Hand-over after the visit to the wafer test lab

They test chips by hand on probe stations and want a manual three-axis probe positioner: a head that stands on the platen and sets one needle on a pad. Their trouble is the last few micrometres, because a hand on the head shakes the needle. They want the final move made from a separate control box, with up to 0.8 m between the two. Nothing at the head may be electrically powered, as they measure very small currents.

What they need:
- Coarse travel of at least 8 mm along and across the arm and 7 mm vertically, at 0.5 mm a turn within a tenth on every axis.
- Fine travel of at least 0.3 mm per axis, at no more than 7 µm a turn, losing under 1 µm on reversal.
- Once set, creep under 2 µm in ten minutes, in a room steady to half a degree. Labs run at 18 to 28 °C.
- The head slides by one hand, then grips with at least 100 N. Some platens are steel, some aluminium. The stations supply vacuum at 200 mbar absolute through M3 ports.
- Heads stand side by side under a microscope: foot within 75 x 50 mm, width within 80 mm without hoses and cables, height within 125 mm anywhere in the travel.
- Head under 2 kg.
- Probe arms have a 4 mm keyed shank and load the head with up to 2 N. Their height must be presettable over at least 12 mm.
- The signal leaves by a 50 ohm BNC socket at the back.

We expect 200 a year. This is a premium instrument: precision sells it, and price comes second.

We would build it as any precision instrument maker does, with our own turning, milling, grinding and bench assembly. Outside firms do casting, sheet metal, moulding, springs, heat treatment, brazing, plating and cable work, and catalogue suppliers sell guides, screws and fittings.

The designer's answer:

**What the needle asks for**

Two figures govern this head: 7 µm a turn from a box 0.8 m away, and less than 1 µm lost on reversal. The loads are small. The arm brings 2 N and the front slide weighs about as much again. Everything else is return springs and friction, so I design for stiffness and freedom from play.

**Holding on and letting go**

Magnets fail on the aluminium platens, so the base uses the vacuum. At 200 mbar absolute the difference is 0.08 N/mm², and 100 N needs 1,250 mm². A rubber lip enclosing about 35 x 42.4 mm gives 1,460 mm² and 117 N, inside a foot of 65 x 40 mm. The lip stands 0.3 mm proud and bends back, so the head rests on steel.

A sprung valve at the side lets air in while its 10 mm cap is pressed. After 1.5 mm the stem's tail also closes the supply hole, so a sliding head doesn't drain the station's vacuum.

**Carrying a fine move over 0.8 m**

Motors at the head are ruled out. A flexible shaft on a 0.5 mm screw would have to place 5 µm within 3.6 degrees, while it winds up and whips. A 1 mm pull wire carrying 14 N over 800 mm stretches 0.07 mm (14 x 800 / (0.785 x 200,000)). If sheath friction takes a tenth of that load, 7 µm vanish on reversal.

A closed column of liquid has no sheath friction and gives the reduction for nothing. In the box a knob screws a 2 mm plunger through an O-ring. At the head the liquid lifts a rubber diaphragm of about 14 mm effective diameter. The area ratio is (14/2)² = 49, so a 0.25 mm thread gives 5.1 µm a turn and 20 mm of stroke gives 0.41 mm. A 0.5 mm thread would give 10 µm and fail.

The liquid is distilled water. Each hose has a 1.5 mm bore and is 1,050 mm long, so it holds 1,860 mm³. At 20 °C, half a degree expands that by 0.19 mm³, or 1.2 µm over the diaphragm's 154 mm². Oil expands over three times as much and would miss the 2 µm.

**Three heads on a frame that stands still**

Each diaphragm sits in a capsule 20 mm across, between a micrometer spindle and what that spindle pushes. Coarse and fine moves thus add on one line, and a spring keeps the contact closed.

The obvious place for the Y micrometer is sideways on its slide. Capsule, head and thimble measure 57 mm in line. Beside a 35 mm slide that makes 92 mm, against 80 allowed. It would also put the user's hand on the slides. So all three micrometers are fixed to the body: two at the rear, one upright.

X pushes its slide directly. Y pushes a bell crank with arms of 24 and 34 mm, whose roller bears on a hardened strip in the top plate. The strip runs along X, so X travel rolls past without moving Y. A 0.35 mm thread times 34/24 gives 0.50 mm a turn at mid travel. The Y plunger is 1.7 mm to match: (1.7/2)² x 34/24 = 1.02.

Z pushes down on the tail of a lever with two arms of 32.5 mm. A ball transfer unit in its nose lifts a flat pad under the front slide, large enough for all X and Y travel. A roller there would skid in Y, with nearly 2 N of friction that changes sign on reversal. The ball's seat makes the nose 17 mm wide, so the faceplate's guiding lips end above it. The crank turns on the post that carries the Z micrometer, so one axis serves both.

**Slides without lost motion**

Dovetails would cost less, but their friction changes sign on reversal, and hose and rubber yield to that change. I buy crossed roller guides, 6 x 12 x 30 mm, two sets per slide. Their rails lie on ground seats and shoulders, and set screws press one outer rail inward to remove play.

A 2.5 mm dowel in a slot ends each slide's travel and also seats its return spring. The spring has 0.4 mm wire, 2.6 mm mean diameter and 32 coils. Its rate is 79,000 x 0.4⁴ / (8 x 2.6³ x 32) = 0.45 N/mm, which gives 4.2 to 8.7 N over 10 mm.

The worst spindle load is in Y: 8.7 N of spring and about 0.3 N from the rolling pad, times the crank's 1.5 at that end, make 14 N. Over 154 mm² that is about 0.9 bar before the rubber's own stiffness, so I design the water circuit for 1.5 bar. Each thimble seats on its sleeve before its slide reaches the dowel, so winding to the end puts no screw force on the water.

**Keeping water in and play out**

A threaded ring clamps the 0.5 mm EPDM disc through a steel slip washer, so that turning the ring does not drag the rubber. Its flange lands on the cup and fixes the squeeze at 0.12 mm. That needs 0.02 mm either way on the cup's depth and on the ring's length, which turning each piece in one chucking can hold.

Cup, elbow and nipple are stainless 304, furnace-brazed. In the box, each fine screw is lapped into its own brass barrel to 0.005 mm of end play, or 0.1 µm at the needle. A fill screw below each plunger works as a piston. It centres the button and holds about 200 mm³ in reserve for water lost through hose and rubber.

**Making 200 a year**

Body, base, slides and plates are milled from C45 bar, with nickel plating against rust and to keep the body conductive for the cable's screen. Castings would need patterns, and their rail seats would still be ground. Aluminium would save mass, but it expands differently from the steel rails and would shift their preload. The mass limit permits steel.

Crank and lever are milled from 42CrMo4; strip, pad and buttons are hardened 420. Round pieces are turned from stainless or brass bar, the collar from C45. The side cover is laser cut, the cable clips are cut and bent, and the base seal is compression moulded. The box is three aluminium blocks on four tie rods. I buy guides, micrometers, bearings, the ball unit, plungers, the BNC socket, the plug and all standard screws.

**Putting it together**

The capsules are brazed and closed first. The lever, with its capsule, enters the body from below, then the pivot and the base follow. The socket goes in from the rear, and the cable is laid in from the open side before the cover closes. Then come the X slide, the Y slide, the top plate and the Z slide. The top plate is squared to X by an indicator on its strip. Post, crank, collar and micrometers follow, then faceplate, remote and hoses. Each circuit is evacuated at its bleed screw, flooded and closed.

**Check against the brief**

- Coarse travel: met, 10, 10 and 8 mm.
- Coarse feed: met. X gives 0.50 mm a turn, Z 0.49 to 0.51, Y 0.46 to 0.53 as the crank swings.
- Fine travel: met, 0.38 mm at the worst end of Y.
- Fine feed: met, at most 5.6 µm a turn, again in Y.
- Reversal under 1 µm: to be tested in X, where the screw accounts for 0.1 µm and rubber and rollers add to it. In X the pad's 0.3 N on its ball swings the water by 2 x 0.3 / 154 = 0.004 N/mm², to which the hose yields 1,860 x 5 x 0.004 / 400 = 0.09 mm³, or 0.6 µm, so only 0.3 µm is left for the rest. Missed narrowly in Z: the button's tip, 12.5 mm above the lever's pivot, slides on its spindle as the lever swings. At mid travel spring, slide and arm put 10.4 N on it. With a friction of 0.1, tip and plain pivot hold back 10.4 x 0.1 x (12.5 + 2 x 2) / 32.5 = 0.53 N, which by the same sum costs 1.0 µm before the screw's 0.1 µm. Missed in Y: the rolling pad and the crank's plain pivot together hold back about 0.8 N at the spindle, so a reversal swings the water by 2 x 0.8 / 154 = 0.01 N/mm². With 400 N/mm² for FEP and a factor of 5 for the wall's shape, the hose yields 1,860 x 5 x 0.01 / 400 = 0.23 mm³, or about 2 µm at the needle. The hoses need a 1 mm bore: (1/1.5)² leaves 0.44 of that, and the thicker wall brings it to a third. But this calls for barbs of about 1.6 mm, bored 0.6 mm. The nut's eye must let 2.5 mm of hose pass, so on such a barb it squeezes the wall by only an eighth. How that joint holds 1.5 bar has to be worked out and tried.
- Creep: to be tested. At 20 °C the hose's water alone gives 1.2 µm, and up to 1.9 µm in Y, where the crank enlarges it. At 28 °C water expands over a third more, by 0.26 mm³, but FEP grows by about 0.0001 a degree each way, which adds 1,860 x 3 x 0.0001 x 0.5 = 0.28 mm³ to the bore. That leaves the 490 mm³ or so in capsule and box, which gives 0.07 mm³, or 0.7 µm in Y. Even with the FEP a third off, Y stays near 1.4 µm. How far the hose's wall goes on yielding after a coarse move must be timed.
- Grip: met by area, 117 N. Sealing on a worn platen is to be tested.
- Sliding by one hand: the valve needs about 4 N; the feel is to be tested.
- Foot: met, 65 x 40 mm.
- Width: met, about 68 mm over the elbows' bleed screws with the crank at its end.
- Height: met, 113 mm with the Z slide at its lowest, where the upright thimble stands highest.
- Head mass: met, 1.7 kg, though heavy for its size. That is the price of steel.
- Distance to the box: met. The hoses are 1,050 mm long, and up to 130 mm of that stays slack between the capsules and the clip on the head's back, which leaves about 0.92 m, so that the bends at clip and box don't pull on the head. Hoses of 900 mm would yield less, but leave only 0.77 m.
- No electric power at the head: met.
- Arm: met. It has keyed seats, 15 mm of preset, and with 2 N on the arm the Z spindle carries at most 13 N.
- Vacuum port and BNC: met in thread and socket, but the vacuum hose is only about 105 mm long. The lab must still say how far its ports lie from the head, and the hose be lengthened to suit.
- Room temperature: met; the head is rated for 15 to 35 °C.
- Price: not costed.

Some weak spots stay open. The signal cable's free loop bends to about 10 mm radius, tighter than such cable likes, so it needs a longer loop or a thinner 50 ohm cable before release. The fill screws want a turn now and then, and the circuits need refilling after little over a year: by handbook permeation each FEP hose loses roughly 0.4 mm³ a day to room air, against 200 mm³ in reserve.

The model that follows still has hoses of 1.5 mm bore, with barbs to suit. To do next:

1. Work out the barbs and nuts for hoses of 1 mm bore, fit one head with them and time the creep of all three axes at 28 °C. Release waits for this.
2. Measure the reversal of all three axes on that head. Release waits for this too.
3. Lengthen the signal cable's free loop or choose a thinner 50 ohm cable. Release waits for this too.
4. Ask the lab how far its vacuum ports lie from the head, and lengthen the vacuum hose to suit.

design.py (build123d, millimetres) builds the pieces and their assembly, and ends with product, the parts list, where each made piece names the folder of its shop programs. Its other words: bodies: what moves as one, the first standing still; joins: how the copies of a body hold; joints: a tree, each at 0 in the pose drawn; after: joints that move first; holds_by: the pair that keeps a setting, or hand, or load; stops: copies that meet at the end of a range; couples: gears, screws, belts and cables; followers: pushed along until they touch; springs: their two ends; cables: drawn only; order: each copy with the way it comes from, and how far; show: about six seconds of the product at work; along: threaded on before the wire is fixed; bends: pressed aside as the other moves; yearly: how many are made in a year; spec: the ratings, loads, sizes and flows of such a product; harnesses: wires and cables with their ends, holds and runs, cut to length; tolerances: datums, sizes and fits that matter, by piece. Part 1 of 3:

FILE: design.py
"""Three-axis probe head on a vacuum base, with a hydraulic remote for the fine feed."""
from math import cos, radians, sin

from build123d import *


UP, DOWN, LEFT, RIGHT, FRONT, REAR = (0, 0, 1), (0, 0, -1), (-1, 0, 0), (1, 0, 0), (0, -1, 0), (0, 1, 0)
CUT = Mode.SUBTRACT
STANDS, HANGS = (Align.CENTER, Align.CENTER, Align.MIN), (Align.CENTER, Align.CENTER, Align.MAX)

# Slides: crossed roller guides 6 x 12 x 30 between a channel and a rib
WIDTH = 35
HALF = WIDTH / 2
TRAVEL, LIFT, OVERRUN = 10, 8, 0.3  # X and Y; Z; spare at each stop
RAIL_L, RAIL_W, RAIL_H = 30, 5.7, 6
RAIL_HOLES, RAIL_EDGE, RAIL_GRIP = (-7.5, 7.5), 2.5, 3.9
RIB, CHANNEL, RELIEF = 3, 15, 0.5  # half widths, and the gap to what moves
GRIND, UNDERCUT_W, UNDERCUT_D = 0.1, 0.6, 0.4  # stock on the rail seats and shoulders; the wheel runs out in their corners
PRELOAD_GAP, SCREW_GRIP = 0.2, 4.5
KEY_HOLE = 2.4  # a key reaches the screws of the preloaded rail
STOP_D, STOP_L, STOP_AT, STOP_TIP = 2.5, 10, 9.5, 5  # a pin ends the travel and seats the spring
SPRING_BORE, PLUG_L = 3.3, 4
PIN_OVER, HOLE_UNDER = 0.005, 0.02  # m6 dowels are pressed into holes reamed undersize
RUN_OUT = 0.9  # a turned thread ends this far from a shoulder

# Vacuum base
BASE_L, BASE_H = 60, 19
FOOT_W, FOOT_L, FOOT_H, FOOT_R = 40, 65, 6, 6
SEAL_W, SEAL_L, SEAL_R = 37, 44.4, 6  # the groove; the lip in it holds down with 120 N at 200 mbar
SEAL_BAND, SEAL_GROOVE, RECESS = 4.5, 2.3, 1
SEAL_PROUD = 0.3  # the lip bends back so far, and the head rests on its steel sole
BASE_SCREWS, BASE_SINK = [(-8, -26.5), (14.2, -26.5), (0, 26.5)], 3.5
VALVE_Y, VALVE_Z, VALVE_DEPTH, VACUUM_X = 12, 12.5, 22.5, -4.5
SUPPLY_X, SUPPLY_D = 9, 2.5  # the supply enters through the floor of the valve's bore
VALVE_D, VALVE_LIFT, BUSH_L, BUSH_HEAD = 4, 1.5, 10, 5  # pressed, the stem vents the base and its tail shuts the supply
VENT_Z, CAP_Z, CAP_D, CAP_T = 1.6, 7, 10, 3.5
POPPET, POPPET_T = BUSH_L + 0.8, 1.5
VALVE_STEM = VALVE_D - 0.05
VALVE_GROOVE, VALVE_NECK = (3.55, -POPPET, 1 - POPPET), (2.6, 1.5, 3.7)  # for O-ring and air: diameter, from, to
VALVE_FLAT, VALVE_LEAD = 1.2, 1.2  # air passes along a flat, so that the whole bush guides the stem; a cone leads it in

# Body
NOSE, BACK, FLANK = -BASE_L / 2, 40, 26.5
DECK, TOWER, EAR = 45, 69, 79  # heights
BULGE_Y, TOWER_Y, EAR_Y, BEVEL_Z = 5, 13.5, 32, 26
GROOVE_Z, GROOVE_W, GROOVE_D = 56, 3, 2
X_HEAD = (0, BACK, 55.5)
Y_HEAD = (-10, BACK, 74.5)
POST_X, POST_Y, POST_TOP = 14, 22, 82
BAYS = [(1.5, DECK, EAR), (8.5, DECK, 66.5), (10.6, 49, 62)]  # room for two capsules: floor x, from z, to z
WELL_TOP, TUNNEL_TOP = 43.7, 35
NICHE_D, NICHE_Y, NICHE_TOP = 9, POST_Y - 1.5, 45.7  # for the Z capsule's boss
WINDOW_W, WINDOW_TOP = 8, 39.5
SOCKET, SOCKET_PITCH, SOCKET_T, SOCKET_PIN = (-8.5, BACK, 32), 12.7, 2.3, 11  # BNC flange 17.5 square
COVER_T, COVER_SCREWS = 1, [(-27, 29), (-27, 42), (37, 22), (37, 42)]

# Wiring bay under the side cover, and the hose clip at the back
WIRE_BAY_X, WIRE_BAY_Y, WIRE_BAY_Z = -3.5, 16, (22, 39)  # floor, front wall and height of the room round the socket's pin
DUCT_X, DUCT_Y = -13.5, -19  # floor and front wall of the shallow part
TAG, TAG_T, TAG_EYE = (DUCT_X, 13, 26), 0.3, 7.9  # the cable's screen reaches the socket's flange through the body
JACKET_Y, BAY_CLIP_Y = 14, 0  # a clip takes the pull ahead of the jacket's end
MOUTH_W, MOUTH_Z, MOUTH_SLOPE = HALF + DUCT_X, 22.5, 30  # the cable leaves slanting down, into its loop
GUARD_D, GUARD_L, GUARD_OUT = 4.2, 12, 2  # the cover squeezes a rubber sleeve that keeps the cable off the mouth's edges
STANDOFF, STANDOFF_L, STANDOFF_STUD, STANDOFF_TAP = (12, BACK, 31.5), 20, 6, 8
P_CLIP_D, P_CLIP_W, P_CLIP_T, P_CLIP_ARM, P_WASHER_T = 5, 10, 1.2, 10.5, 0.8
P_CLIP_TILT = 12  # the hoses come up to it from under the signal plug

# Saddle (X), table and top plate (Y)
STAGE_Y, SADDLE_Z, TABLE_T = -7.5, 60, 3
LUG_L, LUG_W, LUG_Z = 9.5, 4, (-8, 2)
TABLE_SINK, TOP_SINK = 1.8, 3.3
TOP_Z = SADDLE_Z + RAIL_H + TABLE_T
TOP_T, TOP_FRONT, TOP_FLOOR = 9, -28, 1
TABLE_SCREWS = [(-12.5, -11.5), (12.5, -11.5), (12.5, 13.5)]
GUIDE_SCREWS = [(-6.5, -25), (6.5, -25)]
LID_HOLES = [(-13.5, 4.5), (-13.5, -23), (13.5, -23), (13.5, 4.5)]
STRIP_W, STRIP_L, STRIP_H, STRIP_Y = 3.5, 19, 6, 0.7

# Z slide and faceplate
GUIDE_Y, GUIDE_Z, GUIDE_T = -39.5, 53.5, 9
CHEEK, TONGUE = 10.2, 15  # faces of the carriage, from the guide's rail seats
PAD_H, PAD_T, PAD_BLOCK, PAD_SINK = 6.5, 2, 8, 2.7
PAD_SCREWS = [(-11, -10.7), (11, -10.7)]
FACE_T, FACE_TOP, FACE_BOTTOM, FACE_CORNER = 5.5, 28.5, -29, 2.5
LIP_H, LIP_END = 4.5, -6  # the lips end above the lever's nose, even with the faceplate at its lowest
CLAMP_Z, CLAMP_SINK, ADJUST = 42.5, 3, 15
ARM_D, KEY_DEPTH = 4, 3
ARM_SEATS = [(0, 15, -90), (-11.5, 10, 0), (11.5, 10, 180), (-11.5, -18, 0), (11.5, -18, 180)]  # x, y, way of the key
SMALL_HOLES = [(-8.5, 25.3), (8.5, 25.3), (-6, -24), (6, -24)]
CLIP_HOLES, CABLE_EYE, CABLE_D = [(-12, -2.5), (12, -2.5)], (-11.5, -24.5), 2.8
CLIP_W, CLIP_T, CLIP_R = 6, 0.6, 0.6
CLIP_TAB, CLIP_H, CLIP_TOE = 4, 2.5, 0.5
CLIP_ARM = CLIP_TAB + CLIP_T + CABLE_D / 2  # from the screw to the cable

# Micrometer heads, crank and lever
PITCH, Y_PITCH, SPINDLE_D = 0.5, 0.35, 4  # the crank's arms of 24 and 34 make 0.5 a turn of the Y head's 0.35
STEM_D, STEM_L, SLEEVE_D, SLEEVE_L = 7, 8, 12, 17
THIMBLE_D, KNURL_D, THIMBLE_L, THIMBLE_DEPTH = 14, 15, 19.5, 15
SCALE_AT, SCALE_L = 2, 13
# Each thimble seats on its sleeve before the slide meets its stop, so that no screw force reaches the water
SPINDLE_LENGTHS, Y_SLEEVE_L = (21, 24.5, 47.5), 20.6
Y_FEED = (-3.65, 3.4)  # 5 each way at the table
POST_D, POST_FLANGE, SPIGOT_D, SPIGOT_L = 10, 1.5, 8, 5
COLLAR_D, COLLAR_H = 14, 4.4
COLLAR_BORE = 9  # the collar sits on a step, 0.1 above the crank
HUB_D, CRANK_T = 15, 7
CRANK_EAR, EAR_T, CRANK_ROLLER = -9, 3, (-13, -34)
ROLLER_D, ROLLER_W, AXLE_D, AXLE_L = 10, 4, 3, 8  # bearing 623
FORK_W, FORK_DEPTH = 4.5, 5.6
SHIM_T, AXLE_SEAT = 0.2, 3.03  # shims keep the outer ring off the cheeks, in which the pin is a bonded slip fit
PIVOT, PIVOT_D, PIVOT_HEAD, PIVOT_SINK = (7, -10.5, 28), 4, 10, 2
LEVER_W, LEVER_PLAY, LEVER_DROP = 8, 0.1, 3.5
BALL_D, BALL_BODY, BALL_FLANGE, BALL_FLANGE_T = 8, 12.6, 17, 1.8  # ball transfer unit: the lift pad rolls on it both ways
BALL_TOP, BALL_L, NOSE_SEAT, NOSE_T = 4.8, 11.2, -3.3, 5  # ball's top above the flange's seat, length over all; the seat in the lever's nose
TAIL_TOP, TAIL_W = 1, 10
LEVER_ARM = POST_Y - PIVOT[1]

# Capsules and hose fittings
CUP_D, CUP_H = 20, 8
RING_D, CHAMBER_D, SEAT_Z, CHAMBER_Z = 18, 15, 4.6, 4.2
RING_NOSE = 0.2  # plain, so that the flange seats before the ring meets the end of the cup's thread
STUD_L, STUD_HOLE, NUT_T = 5.8, 3.2, 2.4
DIAPHRAGM_D, DIAPHRAGM_T, WASHER_T = 17.3, 0.5, 0.3  # the ring turns on a steel washer, which lies still on the rubber
FLANGE_D, FLANGE_T, SQUEEZE = 19.4, 0.8, 0.12  # the ring's flange seats on the cup and so sets the squeeze
SEAT_BAND = 0.02  # plus or minus, on the cup's depth and the ring's length
BOSS_D, BOSS_TOP = 7, 10.5  # guides the button
FINE, SPARE = 0.4, 0.2  # the button's stroke, and its room beyond each end
PISTON_D, PISTON_T, BUTTON_D, BUTTON_TIP = 13, 0.8, 4, 11.5  # the centre of the button's dome lies within the guide
BUTTON_STEM = BUTTON_D - 0.03
RIM_R = (DIAPHRAGM_D + CHAMBER_D) / 4
BUTTON_Z = SEAT_Z + DIAPHRAGM_T
RING_Z = BUTTON_Z - SQUEEZE + WASHER_T
RING_L, RING_ROOM = CUP_H - RING_Z, BUTTON_Z + PISTON_T + FINE / 2 + SPARE - RING_Z
PORT_Z, CUP_FLAT, DUCT_D, DUCT_AT = 2.3, 9.65, 1.5, 6.6  # air leaves the chamber at its rim
ELBOW_D, ELBOW_L, ELBOW_END = 6, 10.6, 2.8
ELBOW_SOCKET, ELBOW_SPIGOT, ELBOW_BORE, BRAZE_GAP = 3, 2.3, 1.6, 0.08  # cup, elbow and nipple are furnace-brazed in a jig
LONG_ELBOW_L = 20
BLEED_TAP, BLEED_WASHER = 3.2, 0.3  # a brass screw closes the elbow's end
NIPPLE_SOCKET, NIPPLE_SPIGOT, NIPPLE_FLOOR = 3.6, 1.7, 1.4
NIPPLE_THREAD, HOSE_D = (1, 8), 2.5  # FEP hose 2.5 x 1.5
NIPPLE_L, NIPPLE_BORE, NIPPLE_ROOT, NIPPLE_DUCT = 12.5, 1, 4.3, 6.5
BARB_D, BARB_NECK = 2.2, (1.8, NIPPLE_THREAD[1], 10)  # the warmed hose is pushed over the barb to the shoulder
PORT_END, SUPPLY_END = (5, 0.8, 5, 7, 3), (3, 0.5, 3, 5, 1.5)  # pneumatic M5 and M3: thread, pitch, length, hexagon, its height
PORT_GLAND, PORT_TAP, PORT_CORE = (5.5, 1.4), 6.2, 4.2  # an M5 port with its O-ring
UNION_D, UNION_L, UNION_AT = 8.5, 12, 2
UNION_TAP, UNION_DEPTH, UNION_EYE = 7.5, 8.4, 2.65  # the nut can be drawn up 1.5 further

# Remote: one block for each axis
REMOTE = Pos(-169, 52.5, 0) * Rot(0, 0, 50)
BLOCK_W, BLOCK_D, BLOCK_H, BLOCK_R, END_T = 21, 36, 76, 9, 2
FEET_Z, KNOB_D, KNOB_TOP = (11, 59), 13.5, 96
TIES, TIE_D, TIE_L = [(y, z) for y in (-13, 13) for z in (8, 64)], 5, 3 * BLOCK_W - 0.5
MASTER_D, MASTER_TOP, MASTER_L, MASTER_FLAT = 16, 51, 50.5, 6.5
MASTER_PORT, MASTER_LOCK, CEILING = 34, 22, 73  # heights; the port lies just under the plunger's seal
SPANNER_D = 12  # room for a socket on the nipple
FILL_D, FILL_PITCH, FILL_THREAD, FILL_L, FILL_SLOT = 10, 0.5, 4, 11.5, 1.2  # the fill screw is a piston that centres the button
RESERVE_D, RESERVE, FILL_GROOVE = 8.6, 3.5, (7, 9.3, 10.6)  # its stroke makes up for 200 mm3 of lost water
FILL_BORE = [(FILL_D - FILL_PITCH, 0), (FILL_D - FILL_PITCH, 8.4), (RESERVE_D, 9.2), (RESERVE_D, FILL_L + RESERVE)]
DIMPLE_D, DIMPLE_FLOOR = 3.1, 6.5  # takes the set screw that places the cylinder
PLUNGER_D, PLUNGER_L, PLUNGER_IN, PLUNGER_SEAT = 2, 45, 7, 2.03
Y_PLUNGER_D, Y_PLUNGER_SEAT = 1.7, 1.75  # thinner by the crank's ratio
STROKE, FINE_PITCH, FINE_SCREW_L = 20, 0.25, 32  # 80 turns of 5 micrometres at the probe
BARREL_L, BARREL_STUD, BARREL_FLOOR, GLAND_L, GLAND_ROOM = 29, 10, 2.4, 12, 1.5
BREATHER = 1.2  # lets the air out from under the fine screw
MASTER_BORES = [(8, GLAND_L - 1.3), (7.25, GLAND_L), (3.6, GLAND_L + GLAND_ROOM), (2.8, 36)]  # diameter, depth
PLUNGER_Z = KNOB_TOP - FINE_SCREW_L + PLUNGER_IN - PLUNGER_L
KNOB_FLANGE, KNOB_HEAD = 1.5, 6
KNOB_L = KNOB_TOP - (CEILING - STROKE / 2 - KNOB_FLANGE)
KNOB_NECK = (KNOB_D - 1.4, KNOB_L - 9.5, KNOB_L - 7.5)
KNURLS = [(KNOB_NECK[2], KNOB_L), (KNOB_L - 15, KNOB_NECK[1])]

# Springs: outside diameter, wire, active coils, free length; then the fitted length
SLIDE_SPRING, SPRING_L = (3, 0.4, 32, 36), HALF - PLUG_L + STOP_AT - STOP_D / 2
VALVE_SPRING, VALVE_SPRING_L = (5.5, 0.5, 9, 16.5), VALVE_DEPTH - POPPET - POPPET_T  # 3.6 to 4.4 N


def block(x, y, z, mode=Mode.ADD):
    with Locations((min(x), min(y), min(z))):
        Box(*(abs(b - a) for a, b in (x, y, z)), align=Align.MIN, mode=mode)


def at(point, way):
    return Plane(point, z_dir=way).location


def holes(face, points, d, depth):
    with Locations(*[at(p, face) for p in points]):
        Cylinder(d / 2, depth, align=HANGS, mode=CUT)


def prism(plane, corners, height, mode=Mode.ADD):
    """Extrudes a polygon; a corner's third number is its radius."""
    with BuildSketch(plane) as outline:
        Polygon(*[c[:2] for c in corners], align=None)
        for u, v, radius in (c for c in corners if len(c) == 3):
            fillet(outline.vertices().sort_by_distance((u, v))[0], radius)
    extrude(outline.sketch, height, dir=plane.z_dir, mode=mode)


def pocket(plane, u, v, radius, depth):
    prism(plane, [(u[i], v[j], radius) for i, j in ((0, 0), (1, 0), (1, 1), (0, 1))], depth, CUT)


def turned(*steps, mode=Mode.ADD):
    """Revolves (diameter, z) points about the z axis."""
    with BuildSketch(Plane.XZ) as section:
        Polygon((0, steps[0][1]), *[(d / 2, z) for d, z in steps], (0, steps[-1][1]), align=None)
    revolve(section.sketch, Axis.Z, mode=mode)


def stud(d, pitch, length, shoulder=0):
    """Points of a thread under a shoulder, with its chamfer and relief."""
    root, relief = round(d - 1.4 * pitch, 1), shoulder - max(RUN_OUT, round(1.8 * pitch, 1))
    tip = shoulder - length
    return (root, tip), (d, tip + (d - root) / 2), (d, relief), (root, relief), (root, shoulder)


def neck(outer, d, start, end):
    return (outer, start), (d, start), (d, end), (outer, end)


def driver_slot(z, width, depth):
    with Locations((0, 0, z)):
        Box(12, width, depth, align=HANGS, mode=CUT)


def knurl(d, z, length, teeth):
    with PolarLocations(d / 2, teeth), Locations(Pos(0, 0, z) * Rot(0, 0, 45)):
        Box(0.3, 0.3, length, align=STANDS, mode=CUT)


def hexagon(flats, z, height, mode=Mode.ADD, turn=0):
    with BuildSketch(Plane.XY.offset(z)) as outline:
        RegularPolygon(flats / 2, 6, major_radius=False, rotation=turn)
    extrude(outline.sketch, height, mode=mode)


def port(face, point, depth):
    for size in (PORT_GLAND, (PORT_END[0], PORT_TAP), (PORT_CORE, depth)):
        holes(face, [point], *size)


def rail_holes(row, z):
    return [(x, y, z) for x in RAIL_HOLES for y in (-row, row)]


def channel(side):
    """Seats of two outer rails on z = 0, along x, with preload screws on one side and the stop pin's hole."""
    for half, z in ((CHANNEL, (0, RAIL_H)), (CHANNEL + UNDERCUT_D, (GRIND, GRIND + UNDERCUT_W))):
        block((-HALF, HALF), (-side * half, side * (half + PRELOAD_GAP)), z, CUT)
    block((-HALF, HALF), (RAIL_W - CHANNEL, CHANNEL - RAIL_W), (-RELIEF, 0), CUT)
    holes((0, side, 0), [(x, side * HALF, RAIL_H / 2) for x in RAIL_HOLES], 2, HALF - CHANNEL)
    holes(UP, [(STOP_AT, 0, 0)], STOP_D - HOLE_UNDER, GUIDE_T)


def rib(travel):
    """Seats of two inner rails under z = RAIL_H, and between them the rib with its stop slot and spring bore."""
    block((-HALF, HALF), (-RIB - RAIL_W, RIB + RAIL_W), (RAIL_H, RAIL_H + RELIEF))
    block((-HALF, HALF), (-RIB, RIB), (0, RAIL_H))
    for side in (-1, 1):
        block((-HALF, HALF), (side * RIB, side * (RIB - UNDERCUT_D)), (RAIL_H - GRIND, RAIL_H - GRIND - UNDERCUT_W), CUT)
    holes(LEFT, [(-HALF, 0, RAIL_H / 2)], SPRING_BORE, WIDTH)
    holes(LEFT, [(-HALF, 0, RAIL_H / 2)], 4, PLUG_L + 2)
    with BuildSketch() as slot:
        SlotOverall(travel + 2 * OVERRUN + STOP_D, STOP_D + 0.3)
    with Locations((STOP_AT, 0, 0)):
        add(extrude(slot.sketch, STOP_TIP + 0.5, mode=Mode.PRIVATE), mode=CUT)


# Each slide's channel: rails along its x, seated on its z = 0
X_RIB = Plane((0, NOSE + HALF, DECK + RELIEF + RAIL_H), REAR, DOWN).location
X_SLIDE = X_RIB * Pos(TRAVEL / 2, 0, 0)
Y_SLIDE = Pos(0, STAGE_Y, SADDLE_Z)
Z_SLIDE = Plane((0, GUIDE_Y, GUIDE_Z), UP, FRONT).location
WEB = SADDLE_Z - X_RIB.position.Z
TUNNEL = (PIVOT[0] - LEVER_W / 2 - LEVER_PLAY, PIVOT[0] + LEVER_W / 2 + LEVER_PLAY)
STUD_SLOT = Y_HEAD[2] - TOWER - POST_FLANGE + 1.55
PIVOT_L = HALF - PIVOT_SINK - TUNNEL[0]
CAP_STUD = [(d, CAP_Z - z) for d, z in stud(3, 0.5, CAP_T)]
RING_THREAD = stud(RING_D, 0.5, RING_L - RING_NOSE, RING_L)
BAY_CLIP = (DUCT_X, BAY_CLIP_Y, SOCKET[2] - CLIP_ARM)
MOUTH = Pos(DUCT_X - MOUTH_W / 2, NOSE, MOUTH_Z) * Rot(90 + MOUTH_SLOPE, 0, 0)
SOCKET_SCREWS = [(u * SOCKET_PITCH / 2, v * SOCKET_PITCH / 2) for u in (-1, 1) for v in (-1, 1)]


def make_base():
    with BuildPart() as base:
        with BuildSketch():
            RectangleRounded(FOOT_W, FOOT_L, FOOT_R)
        extrude(amount=FOOT_H)
        Box(WIDTH, BASE_L, BASE_H, align=STANDS)
        with BuildSketch() as recess:
            RectangleRounded(SEAL_W, SEAL_L, SEAL_R)
        extrude(amount=RECESS, mode=CUT)
        with BuildSketch():
            add(recess.sketch)
            offset(amount=-SEAL_BAND, mode=CUT)
        extrude(amount=SEAL_GROOVE, mode=CUT)
        holes(DOWN, BASE_SCREWS, 3.4, BASE_H)
        holes(DOWN, BASE_SCREWS, 6, BASE_SINK)
        holes(LEFT, [(-HALF, VALVE_Y, VALVE_Z)], 7.25, VALVE_DEPTH)
        holes(LEFT, [(-HALF, VALVE_Y, VALVE_Z)], 8, BUSH_L + 1.5)
        holes(LEFT, [(-HALF, VALVE_Y, VALVE_Z)], SUPPLY_D, HALF + SUPPLY_X)
        port(REAR, (SUPPLY_X, -NOSE, VALVE_Z), SUPPLY_D - NOSE - VALVE_Y)
        holes(DOWN, [(VACUUM_X, VALVE_Y)], 3.4, VALVE_Z)
        pocket(Plane.XY.offset(BASE_H), (POST_X - 5, FOOT_W), (POST_Y - 5, POST_Y + 5), 4.5, -RECESS)  # clears the Z capsule's nut
    return base.part


def make_base_seal():  # a foot in the groove, and a thin lip that flares outward
    with BuildPart() as seal:
        with BuildSketch(mode=Mode.PRIVATE) as groove:
            RectangleRounded(SEAL_W, SEAL_L, SEAL_R)
        with BuildSketch(Plane.XZ), Locations((-SEAL_W / 2, 0)):
            Polygon((1, -SEAL_PROUD), (3.1, RECESS), (SEAL_BAND, RECESS), (SEAL_BAND, SEAL_GROOVE),
                    (2.7, SEAL_GROOVE), (2.7, 1.8), (0.5, 0.45), align=None)
        sweep(path=groove.sketch.wire())
    return seal.part


def make_valve_bush():
    with BuildPart() as bush:
        turned(*stud(8, 0.75, BUSH_L), (10.5, 0), (10.5, BUSH_HEAD - 0.5), (9.5, BUSH_HEAD))
        Hole(VALVE_D / 2)
        holes(RIGHT, [(6, 0, VENT_Z)], 1.5, 12)  # vent and tommy hole
    return bush.part


def make_valve_stem():
    d, tail, under, (root, _, lead) = VALVE_STEM, VALVE_LIFT - VALVE_DEPTH, -POPPET - POPPET_T, VALVE_GROOVE
    with BuildPart() as stem:
        turned((d, tail), (d, under), (6, under), (6, -POPPET), (root, -POPPET), (root, lead), (d, lead + VALVE_LEAD),
               *neck(d, *VALVE_NECK), (d, CAP_Z), *CAP_STUD[::-1])
        block((VALVE_FLAT, d), (-d, d), (lead + 0.3, VALVE_NECK[2]), CUT)
    return stem.part


def make_valve_cap():
    with BuildPart() as cap:
        turned((CAP_D, 0), (CAP_D, CAP_T - 0.6), (CAP_D - 1.2, CAP_T))
        Hole(1.5)
    return cap.part


def make_body():
    with BuildPart() as body:
        prism(Plane.YZ.offset(-HALF), [(NOSE, BASE_H), (BACK, BASE_H), (BACK, EAR), (EAR_Y, EAR), (EAR_Y, TOWER),
                                       (TOWER_Y, TOWER), (TOWER_Y, DECK), (NOSE, DECK)], HALF + FLANK)
        block((HALF, FLANK), (NOSE, BULGE_Y), (BASE_H, DECK), CUT)
        prism(Plane.XZ.offset(-BACK), [(HALF, BASE_H), (FLANK, BASE_H), (FLANK, BEVEL_Z)], BACK - BULGE_Y, CUT)
        block((-HALF, FLANK), (TOWER_Y, TOWER_Y + GROOVE_D), (GROOVE_Z, GROOVE_Z + GROOVE_W), CUT)
        for floor, low, high in BAYS:
            pocket(Plane.YZ.offset(floor), (BULGE_Y, EAR_Y), (low, high), 4.5, -WIDTH)
        with Locations(X_RIB):
            rib(TRAVEL)
            holes(DOWN, rail_holes(RIB + RAIL_EDGE, RAIL_H), 2, 5)
        # Micrometer seats with their set screws, and the post's seat
        holes(REAR, [X_HEAD, Y_HEAD], STEM_D, STEM_L)
        for x, y, z in (X_HEAD, Y_HEAD):
            holes(LEFT, [(-HALF, y - STEM_L / 2, z)], 3, HALF + x)
        holes(UP, [(POST_X, POST_Y, TOWER)], SPIGOT_D, SPIGOT_L + 1)
        holes(UP, [(POST_X, POST_Y, TOWER)], SPINDLE_D + 0.5, TOWER - WELL_TOP)
        # Lever tunnel, capsule well and the window for its elbow
        pocket(Plane.XY, TUNNEL, (NOSE - 9, POST_Y + 9), 3.5, TUNNEL_TOP)
        with BuildSketch(), Locations((POST_X, POST_Y)):
            SlotOverall(CUP_D + 5, CUP_D + 2, rotation=90)
        extrude(amount=WELL_TOP, mode=CUT)
        holes(DOWN, [(POST_X, NICHE_Y)], NICHE_D, NICHE_TOP)
        pocket(Plane.YZ.offset(POST_X), (POST_Y - WINDOW_W / 2, POST_Y + WINDOW_W / 2), (0, WINDOW_TOP), 3.5, FLANK)
        for d, depth in ((PIVOT_HEAD + 0.2, PIVOT_SINK), (PIVOT_D, HALF - PIVOT[0]), (3, HALF - TUNNEL[0] + STUD_L + 1)):
            holes(RIGHT, [(HALF, *PIVOT[1:])], d, depth)
        # Signal socket, wiring bay and cable duct under the side cover
        for floor, start in ((WIRE_BAY_X, WIRE_BAY_Y), (DUCT_X, DUCT_Y)):
            pocket(Plane.YZ.offset(floor), (start, EAR_Y), WIRE_BAY_Z, 4.5, -WIDTH)
        with Locations(MOUTH):
            Box(MOUTH_W, MOUTH_W, 3 * GUARD_L, mode=CUT)
        holes(LEFT, [BAY_CLIP], 3, 5.5)
        holes(REAR, [STANDOFF], 4, STANDOFF_STUD + 1)
        with Locations(at(SOCKET, REAR)):
            holes(UP, [(0, 0)], 8, BACK - EAR_Y + 3)
            holes(UP, SOCKET_SCREWS, 2.5, 4.5)
        holes(LEFT, [TAG, *[(-HALF, y, z) for y, z in COVER_SCREWS]], 2, 4)
        holes(DOWN, [(x, y, BASE_H) for x, y in BASE_SCREWS], 3, 5.5)
    return body.part


def make_side_cover():
    with BuildPart() as cover:
        prism(Plane.XY, [(NOSE, BASE_H, 1), (BACK, BASE_H, 1), (BACK, DECK, 1), (NOSE, DECK, 1)], COVER_T)
        holes(DOWN, COVER_SCREWS, 2.4, COVER_T)
    return cover.part


def make_saddle():
    axis, ear = X_HEAD[2] - SADDLE_Z, HALF + LUG_L
    with BuildPart() as saddle:
        block((-HALF, HALF), (-HALF, HALF), (-WEB - RAIL_H, RAIL_H))
        block((-LUG_W, 2 * LUG_W), (HALF, ear), LUG_Z)  # an ear for the X capsule, whose stud slides in from the left
        block((-LUG_W, LUG_W), (HALF, ear - EAR_T), LUG_Z, CUT)
        holes(REAR, [(0, ear, axis)], STUD_HOLE, EAR_T)
        block((-LUG_W, 0), (HALF, ear), (axis - STUD_HOLE / 2, axis + STUD_HOLE / 2), CUT)
        channel(-1)
        block((-HALF, 0), (CHANNEL, HALF), (RAIL_H - 2, RAIL_H), CUT)  # clears the Y capsule
        holes(UP, rail_holes(CHANNEL - RAIL_EDGE, 0), 2, 5)
        with Locations(Y_SLIDE.inverse() * X_SLIDE):
            channel(-1)
            holes(UP, rail_holes(CHANNEL - RAIL_EDGE, 0), 3.4, WEB)
            holes(UP, rail_holes(CHANNEL - RAIL_EDGE, -SCREW_GRIP), 6, WEB)
    return saddle.part


def make_table():
    with BuildPart() as table:
        block((-HALF, HALF), (-HALF, HALF), (RAIL_H + RELIEF, RAIL_H + TABLE_T))
        prism(Plane.XY, [(0, HALF), (-HALF, HALF), (-HALF, CHANNEL)], RAIL_H + TABLE_T, CUT)  # clears the Y capsule
        rib(TRAVEL)
        with Locations(*rail_holes(RIB + RAIL_EDGE, RAIL_H + TABLE_T)):
            CounterBoreHole(3.4 / 2, 3, TABLE_SINK)  # the rails are free to seat against the rib
        holes(DOWN, [(x, RAIL_EDGE - CHANNEL, RAIL_H) for x in RAIL_HOLES], KEY_HOLE, TABLE_T)
        with Locations(*TABLE_SCREWS):
            Hole(1)
    return table.part


def make_top_plate():
    wall = POST_X + CRANK_ROLLER[0] + ROLLER_D / 2 + STRIP_W
    with BuildPart() as plate:
        prism(Plane.XY, [(-HALF, TOP_FRONT), (HALF, TOP_FRONT), (HALF, HALF), (-4, HALF), (-8.5, 12.5, 4.5), (-HALF, 12.5)], TOP_T)
        prism(Plane.XY.offset(TOP_FLOOR), [(wall, HALF), (-16.5, HALF), (-16.5, 8.5, 2.5), (-7.5, 8.5),
                                           (-7.5, -12, 3), (wall, -12)], TOP_T, CUT)
        holes(UP, [(wall - 4.75, -12, TOP_T)], 9.5, TOP_T - TOP_FLOOR)
        with Locations(*[(x, y, TOP_T) for x, y in TABLE_SCREWS + GUIDE_SCREWS]):
            CounterBoreHole(2.4 / 2, 4.2 / 2, TOP_SINK)
        holes(UP, [(x, y, TOP_T) for x, y in LID_HOLES], 2.5, 5)
    return plate.part


def make_wear_strip():
    with BuildPart() as strip:
        block((0, STRIP_W), (-STRIP_L / 2, STRIP_L / 2), (0, STRIP_H))
    return strip.part


def make_z_guide():
    ledge, ahead = TOP_Z - GUIDE_Z, GUIDE_Y - STAGE_Y
    with BuildPart() as guide:
        block((-HALF, HALF), (-HALF, HALF), (-GUIDE_T, RAIL_H))
        block((ledge, HALF), (-HALF, HALF), (-GUIDE_T, ahead - TOP_FRONT), CUT)
        channel(1)
        holes(UP, rail_holes(CHANNEL - RAIL_EDGE, 0), 2, 5)
        holes(RIGHT, [(ledge, x, ahead - y) for x, y in GUIDE_SCREWS], 2, 5.5)
    return guide.part


def make_z_carriage():
    with BuildPart() as carriage:
        block((-HALF, HALF), (-HALF, HALF), (RAIL_H + RELIEF, CHEEK))
        block((-HALF, HALF), (0.05 - CHANNEL, CHANNEL - 0.05), (CHEEK, TONGUE))
        rib(LIFT)
        with Locations(*rail_holes(RIB + RAIL_EDGE, TONGUE)):
            CounterBoreHole(3.4 / 2, 3, TONGUE - RAIL_H - SCREW_GRIP)
        holes(UP, [(x, CHANNEL - RAIL_EDGE, TONGUE) for x in RAIL_HOLES], KEY_HOLE, TONGUE)
        holes(UP, [(CLAMP_Z - GUIDE_Z, 0, TONGUE)], 3, 6.5)
        holes(LEFT, [(-HALF, x, -y) for x, y in PAD_SCREWS], 2, 5)
    return carriage.part


def make_lift_pad():
    step = PAD_BLOCK - TONGUE
    with BuildPart() as pad:
        prism(Plane.YZ.offset(0.5 - CHANNEL), [(0.3 - TONGUE, 0), (GUIDE_T, 0), (GUIDE_T, PAD_T), (step, PAD_T, 0.5),
                                               (step, PAD_H), (0.3 - TONGUE, PAD_H)], 2 * CHANNEL - 1)
        holes(DOWN, PAD_SCREWS, 2.4, PAD_H)
        holes(DOWN, PAD_SCREWS, 4.2, PAD_SINK)
    return pad.part


def make_faceplate():
    low = FACE_BOTTOM + FACE_CORNER
    with BuildPart() as plate:
        prism(Plane.XY, [(-HALF, low), (FACE_CORNER - HALF, FACE_BOTTOM), (HALF - FACE_CORNER, FACE_BOTTOM), (HALF, low),
                         (HALF, FACE_TOP), (-HALF, FACE_TOP)], FACE_T)
        for side in (-1, 1):
            block((side * CHANNEL, side * HALF), (LIP_END, FACE_TOP), (-LIP_H, 0))
        for width, depth in ((3.4, FACE_T), (6, CLAMP_SINK)):
            with BuildSketch(Plane.XY.offset(FACE_T)):
                SlotOverall(ADJUST + width - 0.4, width, rotation=90)
            extrude(amount=-depth, mode=CUT)
        for x, y, turn in ARM_SEATS:  # keyed seats for the probe arm, each with a set screw from the nearest edge
            seat = Pos(x, y, FACE_T) * Rot(0, 0, turn)
            with BuildSketch(seat), Locations((ARM_D / 2, 0)):
                SlotOverall(3.2, 1.7)
            extrude(amount=-KEY_DEPTH, mode=CUT)
            with Locations(seat):
                Hole(ARM_D / 2)
                holes(RIGHT, [(0, 0, -FACE_T / 2)], 2.5, HALF)
        holes(DOWN, SMALL_HOLES, 2, FACE_T)
        holes(DOWN, CLIP_HOLES, 3, FACE_T)
        holes(DOWN, [CABLE_EYE], 6, FACE_T)
        block((CABLE_EYE[0] - 1.3, CABLE_EYE[0] + 1.3), (FACE_BOTTOM, CABLE_EYE[1]), (0, FACE_T), CUT)
    return plate.part


def make_cable_clip():
    near, far, high, outer = -CLIP_TAB - CLIP_T, -CLIP_TAB - CLIP_T - CABLE_D, CLIP_H, CLIP_R + CLIP_T
    with BuildPart() as clip:
        prism(Plane.YZ.offset(-CLIP_W / 2), [
            (0, 0), (0, CLIP_T), (-CLIP_TAB, CLIP_T, CLIP_R), (-CLIP_TAB, high + CLIP_T, outer), (far - CLIP_T, high + CLIP_T, outer),
            (far - CLIP_T, CLIP_TOE), (far, CLIP_TOE), (far, high, CLIP_R), (near, high, CLIP_R), (near, 0, outer)], CLIP_W)
        Cylinder(CLIP_W / 2, CLIP_T, align=STANDS)
        Hole(3.2 / 2)
    return clip.part


def make_post():
    top, step = POST_TOP - TOWER, POST_TOP - TOWER - COLLAR_H
    with BuildPart() as post:
        turned((SPIGOT_D - 0.4, -SPIGOT_L), (SPIGOT_D + 0.03, 0.6 - SPIGOT_L), (SPIGOT_D + 0.03, 0), (HUB_D, 0),
               (HUB_D, POST_FLANGE), (POST_D - 0.03, POST_FLANGE), (POST_D - 0.03, step), (COLLAR_BORE - 0.03, step), (COLLAR_BORE - 0.03, top))
        knurl(SPIGOT_D + 0.03, -SPIGOT_L, SPIGOT_L - 1, 30)  # the hidden knurl rises 0.1 over this diameter and grips the bore
        Hole((SPINDLE_D + 0.5) / 2)
        holes(UP, [(0, 0, top)], STEM_D, STEM_L + 1)
        holes(LEFT, [(0, 0, top - COLLAR_H / 2)], 2.7, POST_D)  # the collar's screw passes to the stem
    return post.part


def make_collar():
    with BuildPart() as collar:
        turned((COLLAR_D, 0), (COLLAR_D, COLLAR_H - 0.3), (COLLAR_D - 0.6, COLLAR_H))
        Hole(COLLAR_BORE / 2)
        holes(LEFT, [(0, 0, COLLAR_H / 2)], 2.5, COLLAR_D)
    return collar.part


def make_bell_crank():
    (x, y), hub, face = CRANK_ROLLER, HUB_D / 2, CRANK_EAR - EAR_T
    with BuildPart() as crank:
        prism(Plane.XY, [(0, hub), (-17.5, hub - 0.6, 5), (-20.5, 5.5), (-20.5, 4.5), (-18, 2.6, 3), (-13.5, 2, 4), (-8, -4.5, 2.8),
                         (-13, CRANK_EAR, 3), (-29, CRANK_EAR), (-29, face), (x - 3, face, 4.5), (x - 3, y), (x + 3, y),
                         (x + 3, -hub, 5), (0, -hub)], CRANK_T)
        Cylinder(hub, CRANK_T, align=STANDS)
        Hole(POST_D / 2)
        holes(DOWN, [(x + 6.3, -21.5)], 8, CRANK_T)
        with Locations(CRANK_ROLLER):
            Cylinder(3, CRANK_T, align=STANDS)
            Hole(AXLE_SEAT / 2)
            block((-4, 4), (-4, FORK_DEPTH), ((CRANK_T - FORK_W) / 2, (CRANK_T + FORK_W) / 2), CUT)
        with Locations((Y_HEAD[0] - POST_X, face + EAR_T / 2)):
            Box(STUD_HOLE, EAR_T, STUD_SLOT, align=STANDS, mode=CUT)  # the capsule's stud slides in from below
    return crank.part


def make_lever():
    nose, end, under, stud_x = -LEVER_ARM, LEVER_ARM + TAIL_W / 2, TAIL_TOP - EAR_T, POST_X - PIVOT[0]
    with BuildPart() as lever:
        prism(Plane.YZ.offset(-LEVER_W / 2), [
            (nose, -LEVER_DROP - 3), (4, -4.5), (24, under), (end, under), (end, TAIL_TOP), (18, TAIL_TOP, 6),
            (3, 4.5), (-3, 4.5), (-18, 3 - LEVER_DROP, 6), (nose, 3 - LEVER_DROP)], LEVER_W)
        block((0, stud_x + 4), (end - TAIL_W, end), (under, TAIL_TOP))
        with Locations((0, nose, NOSE_SEAT)):
            Cylinder(BALL_FLANGE / 2, NOSE_T, align=HANGS)
        holes(UP, [(0, nose, NOSE_SEAT + BALL_TOP)], BALL_FLANGE + 0.2, BALL_TOP)
        holes(UP, [(0, nose, NOSE_SEAT)], BALL_BODY + 0.05, NOSE_T)
        holes(RIGHT, [(LEVER_W / 2, 0, 0)], PIVOT_D, LEVER_W)
        holes(UP, [(stud_x, LEVER_ARM, TAIL_TOP)], STUD_HOLE, EAR_T)
    return lever.part


def make_pivot_screw():
    with BuildPart() as screw:
        turned(*stud(3, 0.5, STUD_L, -PIVOT_L), (PIVOT_D - 0.03, -PIVOT_L), (PIVOT_D - 0.03, 0.1), (PIVOT_HEAD, 0.1),
               (PIVOT_HEAD, PIVOT_SINK - 0.2), (PIVOT_HEAD - 1.2, PIVOT_SINK + 0.4))
        driver_slot(PIVOT_SINK + 0.4, 1.2, 1)
    return screw.part


def make_capsule_cup():
    with BuildPart() as cup:
        turned(*stud(3, 0.5, STUD_L), (CUP_D - 0.6, 0), (CUP_D, 0.3), (CUP_D, CUP_H))
        turned((CHAMBER_D, CHAMBER_Z), (CHAMBER_D, SEAT_Z), (RING_D - 0.5, SEAT_Z), (RING_D - 0.5, SEAT_Z + RUN_OUT),
               (RING_D, SEAT_Z + RUN_OUT), (RING_D, CUP_H), mode=CUT)
        holes(UP, [(DUCT_AT, 0, CHAMBER_Z)], DUCT_D, CHAMBER_Z - PORT_Z + DUCT_D / 2)
        holes(RIGHT, [(CUP_D / 2, 0, PORT_Z)], 5, CUP_D / 2 - CUP_FLAT)  # the elbow's shoulder is brazed on here and takes knocks
        holes(RIGHT, [(CUP_FLAT, 0, PORT_Z)], ELBOW_SOCKET, CUP_FLAT - DUCT_AT)
    return cup.part


def make_diaphragm():  # calendered diaphragm sheet; each disc is gauged to within 0.03 of its thickness
    with BuildPart() as diaphragm:
        Cylinder(DIAPHRAGM_D / 2, DIAPHRAGM_T, align=STANDS)
    return diaphragm.part


def make_slip_washer():  # shim strip, within 0.01 of its thickness
    return make_tube(DIAPHRAGM_D, CHAMBER_D, WASHER_T)


def make_clamp_ring():
    top = RING_L + FLANGE_T
    with BuildPart() as ring:
        turned((RING_THREAD[0][0], 0), *RING_THREAD, (FLANGE_D, RING_L), (FLANGE_D, top), (BOSS_D, top), (BOSS_D, BOSS_TOP - RING_Z))
        holes(DOWN, [(0, 0)], CHAMBER_D, RING_ROOM)
        Hole(BUTTON_D / 2)
        with PolarLocations(5, 2):
            Hole(0.75)  # for a pin spanner; they also vent the ring
    return ring.part


def make_button():
    top = BUTTON_TIP - BUTTON_Z
    with BuildPart() as button:
        Cylinder(BUTTON_STEM / 2, top, align=STANDS)
        with Locations((0, 0, top - BUTTON_D)):
            Sphere(BUTTON_D, mode=Mode.INTERSECT)
        Cylinder(PISTON_D / 2, PISTON_T, align=STANDS)
    return button.part


def make_elbow(length=ELBOW_L):
    spigot, branch = ELBOW_SOCKET - BRAZE_GAP, [(ELBOW_D / 2, 0, length - ELBOW_END)]
    with BuildPart() as elbow:
        turned((spigot, -ELBOW_SPIGOT), (spigot, 0), (4.5, 0), (4.5, 0.6), (ELBOW_D, 1.4), (ELBOW_D, length))
        Hole(ELBOW_BORE / 2)
        holes(UP, [(0, 0, length)], 2, BLEED_TAP)
        holes(RIGHT, branch, NIPPLE_SOCKET, ELBOW_D / 2 - NIPPLE_FLOOR)
        holes(RIGHT, branch, NIPPLE_BORE, ELBOW_D / 2)
    return elbow.part


def make_long_elbow():
    return make_elbow(LONG_ELBOW_L)


def hose_tail(*foot):
    """On these points stand the thread for the union nut and the barbed cone for the hose."""
    (start, end), root, bottom = NIPPLE_THREAD, NIPPLE_ROOT, foot[0][1]
    turned(*foot, (root, 0), (root, start), (5, start), (5, end - 0.4), (root, end), *neck(BARB_D, *BARB_NECK)[1:], (1.5, NIPPLE_L))
    Hole(NIPPLE_BORE / 2)
    holes(DOWN, [(0, 0, bottom)], DUCT_D, NIPPLE_DUCT - bottom)


def make_nipple():
    with BuildPart() as nipple:
        hose_tail((NIPPLE_SOCKET - BRAZE_GAP, -NIPPLE_SPIGOT), (NIPPLE_SOCKET - BRAZE_GAP, 0))
    return nipple.part


def make_port_nipple(sizes=PORT_END):
    d, pitch, length, flats, height = sizes
    with BuildPart() as nipple:
        hexagon(flats, -height, height, turn=30)
        hose_tail(*stud(d, pitch, length, -height), (NIPPLE_ROOT, -height))
    return nipple.part


def make_supply_nipple():
    return make_port_nipple(SUPPLY_END)


def make_union_nut():
    with BuildPart() as nut:
        Cylinder(UNION_D / 2, UNION_L, align=STANDS)
        chamfer(nut.edges().filter_by(GeomType.CIRCLE), 0.3)
        knurl(UNION_D, 0, UNION_L, 30)
        # The eye's edge squeezes the hose's wall by a fifth on the barb's cone
        turned((5, 0), (5, UNION_TAP), (4.5, UNION_TAP), (4.5, UNION_DEPTH), (UNION_EYE, UNION_DEPTH + 0.35), (UNION_EYE, UNION_L), mode=CUT)
    return nut.part


def remote_outline(thickness):
    prism(Plane.XY, [(-BLOCK_D / 2, 0, 2), (BLOCK_D / 2, 0, 2), (BLOCK_D / 2, BLOCK_H, BLOCK_R), (-BLOCK_D / 2, BLOCK_H, BLOCK_R)], thickness)


def make_remote_block():
    mid = BLOCK_W / 2
    with BuildPart() as housing:
        remote_outline(BLOCK_W)
        holes(REAR, [(0, BLOCK_H, mid)], KNOB_D + 0.5, BLOCK_H)
        holes(FRONT, [(0, 0, mid)], MASTER_D, CEILING)
        holes(RIGHT, [(BLOCK_D / 2, MASTER_PORT, mid)], SPANNER_D, BLOCK_D / 2)
        holes(RIGHT, [(BLOCK_D / 2, MASTER_LOCK, mid)], 3, BLOCK_D / 2)
        holes(DOWN, TIES, TIE_D + 0.1, BLOCK_W)
    return housing.part


def make_remote_cover():
    with BuildPart() as cover:
        remote_outline(END_T)
        holes(DOWN, TIES, 3.4, END_T)
    return cover.part


def make_tie_rod():
    with BuildPart() as rod:
        Cylinder(TIE_D / 2, TIE_L)
        for end in (-1, 1):
            holes((0, 0, end), [(0, 0, end * TIE_L / 2)], 3, 7)
    return rod.part


def make_master_cylinder():
    d, outlet = MASTER_D - 0.1, MASTER_PORT - MASTER_TOP
    with BuildPart() as cylinder:
        turned((d, -MASTER_L), (d, -0.5), (d - 1, 0))
        for bore, depth in MASTER_BORES:
            holes(UP, [(0, 0)], bore, depth)
        turned(*[(bore, z - MASTER_L) for bore, z in FILL_BORE], mode=CUT)
        block((MASTER_FLAT, d), (-d, d), (outlet - SPANNER_D / 2, outlet + SPANNER_D / 2), CUT)
        port(RIGHT, (MASTER_FLAT, 0, outlet), MASTER_FLAT + 1)
        holes(RIGHT, [(d / 2, 0, MASTER_LOCK - MASTER_TOP)], DIMPLE_D, d / 2 - DIMPLE_FLOOR)
    return cylinder.part


def make_fill_screw():
    piston = RESERVE_D - 0.1
    with BuildPart() as screw:
        turned((FILL_D - 0.7, 0), (FILL_D, 0.35), (FILL_D, FILL_THREAD - 0.35), (FILL_D - 0.7, FILL_THREAD), (piston, FILL_THREAD),
               *neck(piston, *FILL_GROOVE), (piston, FILL_L))
        driver_slot(FILL_SLOT, FILL_SLOT, FILL_SLOT)
    return screw.part


def make_barrel(plunger=PLUNGER_D):
    with BuildPart() as barrel:
        thread = stud(8, 0.75, BARREL_STUD)
        turned((thread[0][0], 0.1 - GLAND_L), *thread, (10, 0), (10, BARREL_L))
        holes(UP, [(0, 0, BARREL_L)], 6, BARREL_L - BARREL_FLOOR)
        holes(UP, [(0, 0, BARREL_FLOOR)], 6 - FINE_PITCH, BREATHER + 0.3)
        holes(LEFT, [(0, 0, BARREL_FLOOR - 0.7)], BREATHER, 6)
        Hole((plunger + 0.1) / 2)
    return barrel.part


def make_y_barrel():
    return make_barrel(Y_PLUNGER_D)


def make_fine_screw(seat=PLUNGER_SEAT):  # its thread is cut tight and lapped into its own barrel, to 0.005 of end play at most
    with BuildPart() as screw:
        turned((5.6, 0), (6, 0.2), (6, 6), (4.98, 6), (4.98, FINE_SCREW_L - 0.3), (4.4, FINE_SCREW_L))
        holes(DOWN, [(0, 0)], seat, PLUNGER_IN + 1)
    return screw.part


def make_y_fine_screw():
    return make_fine_screw(Y_PLUNGER_SEAT)


def make_knob():
    with BuildPart() as knob:
        turned((MASTER_D - 0.5, 0), (MASTER_D - 0.5, KNOB_FLANGE), (KNOB_D, KNOB_FLANGE), *neck(KNOB_D, *KNOB_NECK),
               (KNOB_D, KNOB_L - 0.6), (KNOB_D - 1.2, KNOB_L))
        for low, high in KNURLS:
            knurl(KNOB_D, low, high - low, 45)
        holes(DOWN, [(0, 0)], 10.3, KNOB_L - KNOB_HEAD)
        Hole(2.5)
        holes(LEFT, [(0, 0, KNOB_L - KNOB_HEAD / 2)], 2.5, KNOB_D)
    return knob.part


def make_tube(outer, inner, length):
    with BuildPart() as tube:
        Cylinder(outer / 2, length, align=STANDS)
        Hole(inner / 2)
    return tube.part


def make_slide_spring(length=SPRING_L):
    return make_tube(SLIDE_SPRING[0], SLIDE_SPRING[0] - 2 * SLIDE_SPRING[1], length)


def make_saddle_spring():
    return make_slide_spring(SPRING_L + TRAVEL / 2)


def make_valve_spring():
    return make_tube(VALVE_SPRING[0], VALVE_SPRING[0] - 2 * VALVE_SPRING[1], VALVE_SPRING_L)

# Bought parts
def make_rail(fixed):
    line, mid, r = (CHANNEL - RIB) / 2, RAIL_H / 2, 1.4 if fixed else 1.44
    reach = 10 if fixed else RAIL_L / 2
    with BuildPart() as rail:
        block((-RAIL_L / 2, RAIL_L / 2), (0, RAIL_W), (0, RAIL_H))
        chamfer(rail.edges().filter_by(Axis.X), 0.3)
        prism(Plane.YZ.offset(-reach), [(line - r, mid), (line, mid - r), (line + r, mid), (line, mid + r)], 2 * reach, Mode.ADD if fixed else CUT)
        with Locations(*[(x, RAIL_EDGE, RAIL_H) for x in RAIL_HOLES]):
            CounterBoreHole(1.25 if fixed else 1.5, 2, RAIL_H - RAIL_GRIP)
        with Locations(*[at((end * RAIL_L / 2, RAIL_W / 2, mid), (end, 0, 0)) * Rot(0, 0, 35) for end in (-1, 1)]):
            Cylinder(2.5, 1.8, align=STANDS)
            driver_slot(1.8, 0.7, 0.8)
    return rail.part


def make_sleeve(length=SLEEVE_L, pitch=PITCH):
    with BuildPart() as sleeve:
        turned((STEM_D - 0.01, -STEM_L), (STEM_D - 0.01, 0), (SLEEVE_D, 0), (SLEEVE_D, length))
        Hole(SPINDLE_D / 2)
        scale = (SLEEVE_D / 2 - 0.3, SLEEVE_D)
        block(scale, (-0.08, 0.08), (SCALE_AT, SCALE_AT + SCALE_L), CUT)
        for tick in range(int(SCALE_L / pitch) + 1):
            z = SCALE_AT + tick * pitch
            block(scale, (0, 1.8 if tick % 2 else -1.8), (z, z + 0.12), CUT)
    return sleeve.part


def make_thimble(spindle):
    band = THIMBLE_L - 5.5
    with BuildPart() as thimble:
        turned((SLEEVE_D + 0.6, 0), (THIMBLE_D, 4.5), (THIMBLE_D, band), (KNURL_D, band), (KNURL_D, THIMBLE_L - 0.7), (KNURL_D - 1.4, THIMBLE_L))
        holes(DOWN, [(0, 0)], SLEEVE_D + 0.1, THIMBLE_DEPTH)
        turned((SPINDLE_D, -spindle), (SPINDLE_D, THIMBLE_DEPTH))
        holes(UP, [(0, 0, THIMBLE_L)], 3, 4)
        with PolarLocations(SLEEVE_D / 2 + 0.7, 50), Locations(Pos(0, 0, 1.8) * Rot(0, 9, 0)):
            Box(0.4, 0.14, 3.2, mode=CUT)  # 50 ticks of 0.01 mm
        knurl(KNURL_D, band, THIMBLE_L - band, 50)
    return thimble.part


def make_slotted_screw(head, height, length, d=3):
    with BuildPart() as screw:
        turned((d, -length), (d, 0), (head, 0), (head, height))
        fillet(screw.edges().sort_by(Axis.Z)[-1], height / 3)
        driver_slot(height, 0.8, height / 2)
    return screw.part


def make_screw(d, length, head, height, key, edge=0.2):
    with BuildPart() as screw:
        turned((0.76 * d, -length), (d, 0.12 * d - length), (d, 0), (head, 0), (head, height))
        fillet(screw.edges().sort_by(Axis.Z)[-1], edge)
        hexagon(key, height, -0.55 * height, CUT)
    return screw.part


def make_pan_screw(d, length, height):
    with BuildPart() as screw:
        turned((0.76 * d, -length), (d, 0.12 * d - length), (d, 0), (2 * d, 0), (2 * d, height))
        fillet(screw.edges().sort_by(Axis.Z)[-1], height / 2)
        with Locations((0, 0, height)), PolarLocations(0, 2, angular_range=180):
            Box(d, d / 4, height / 2, align=HANGS, mode=CUT)
    return screw.part


def make_button_screw(length):
    return make_screw(3, length, 5.7, 1.65, 2, 1.3)


def make_set_screw(d, length):
    with BuildPart() as screw:
        turned((0.76 * d, -length), (d, 0.12 * d - length), (d, 0))
        hexagon(d / 2, 0, -0.39 * min(length, 4), CUT)
    return screw.part


def make_nut():
    with BuildPart() as nut:
        hexagon(5.5, 0, NUT_T)
        turned((5.5, 0), (6.4, 0.35), (6.4, NUT_T - 0.35), (5.5, NUT_T), mode=Mode.INTERSECT)
        Hole(1.5)
    return nut.part


def make_pin(d, length):
    with BuildPart() as pin:
        Cylinder((d + PIN_OVER) / 2, length, align=STANDS)
        chamfer(pin.edges().filter_by(GeomType.CIRCLE), 0.2)
    return pin.part


def make_o_ring(bore, cord=1):
    with BuildPart() as ring:
        Torus((bore + cord) / 2, cord / 2)
    return ring.part


def make_outer_ring():
    with BuildPart() as ring:
        add(make_tube(ROLLER_D, 5.3, ROLLER_W))
        for face, z in ((DOWN, 0), (UP, ROLLER_W)):  # the shields lie back from the faces
            holes(face, [(0, 0, z)], 8.2, 0.3)
    return ring.part


def make_ball_unit():  # its flange sits on z = 0
    with BuildPart() as unit:
        turned((BALL_BODY, BALL_TOP - BALL_L), (BALL_BODY, 0), (BALL_FLANGE, 0), (BALL_FLANGE, BALL_FLANGE_T))
        with Locations((0, 0, BALL_TOP - BALL_D / 2)):
            Sphere(BALL_D / 2)
    return unit.part


def make_solder_tag():
    with BuildPart() as tag:
        Cylinder(2.1, TAG_T, align=STANDS)
        with BuildSketch():
            SlotCenterPoint((TAG_EYE / 2, 0), (TAG_EYE, 0), 2.2)
        extrude(amount=TAG_T)
        Hole(1.1)
        holes(DOWN, [(TAG_EYE, 0)], 1, TAG_T)
    return tag.part
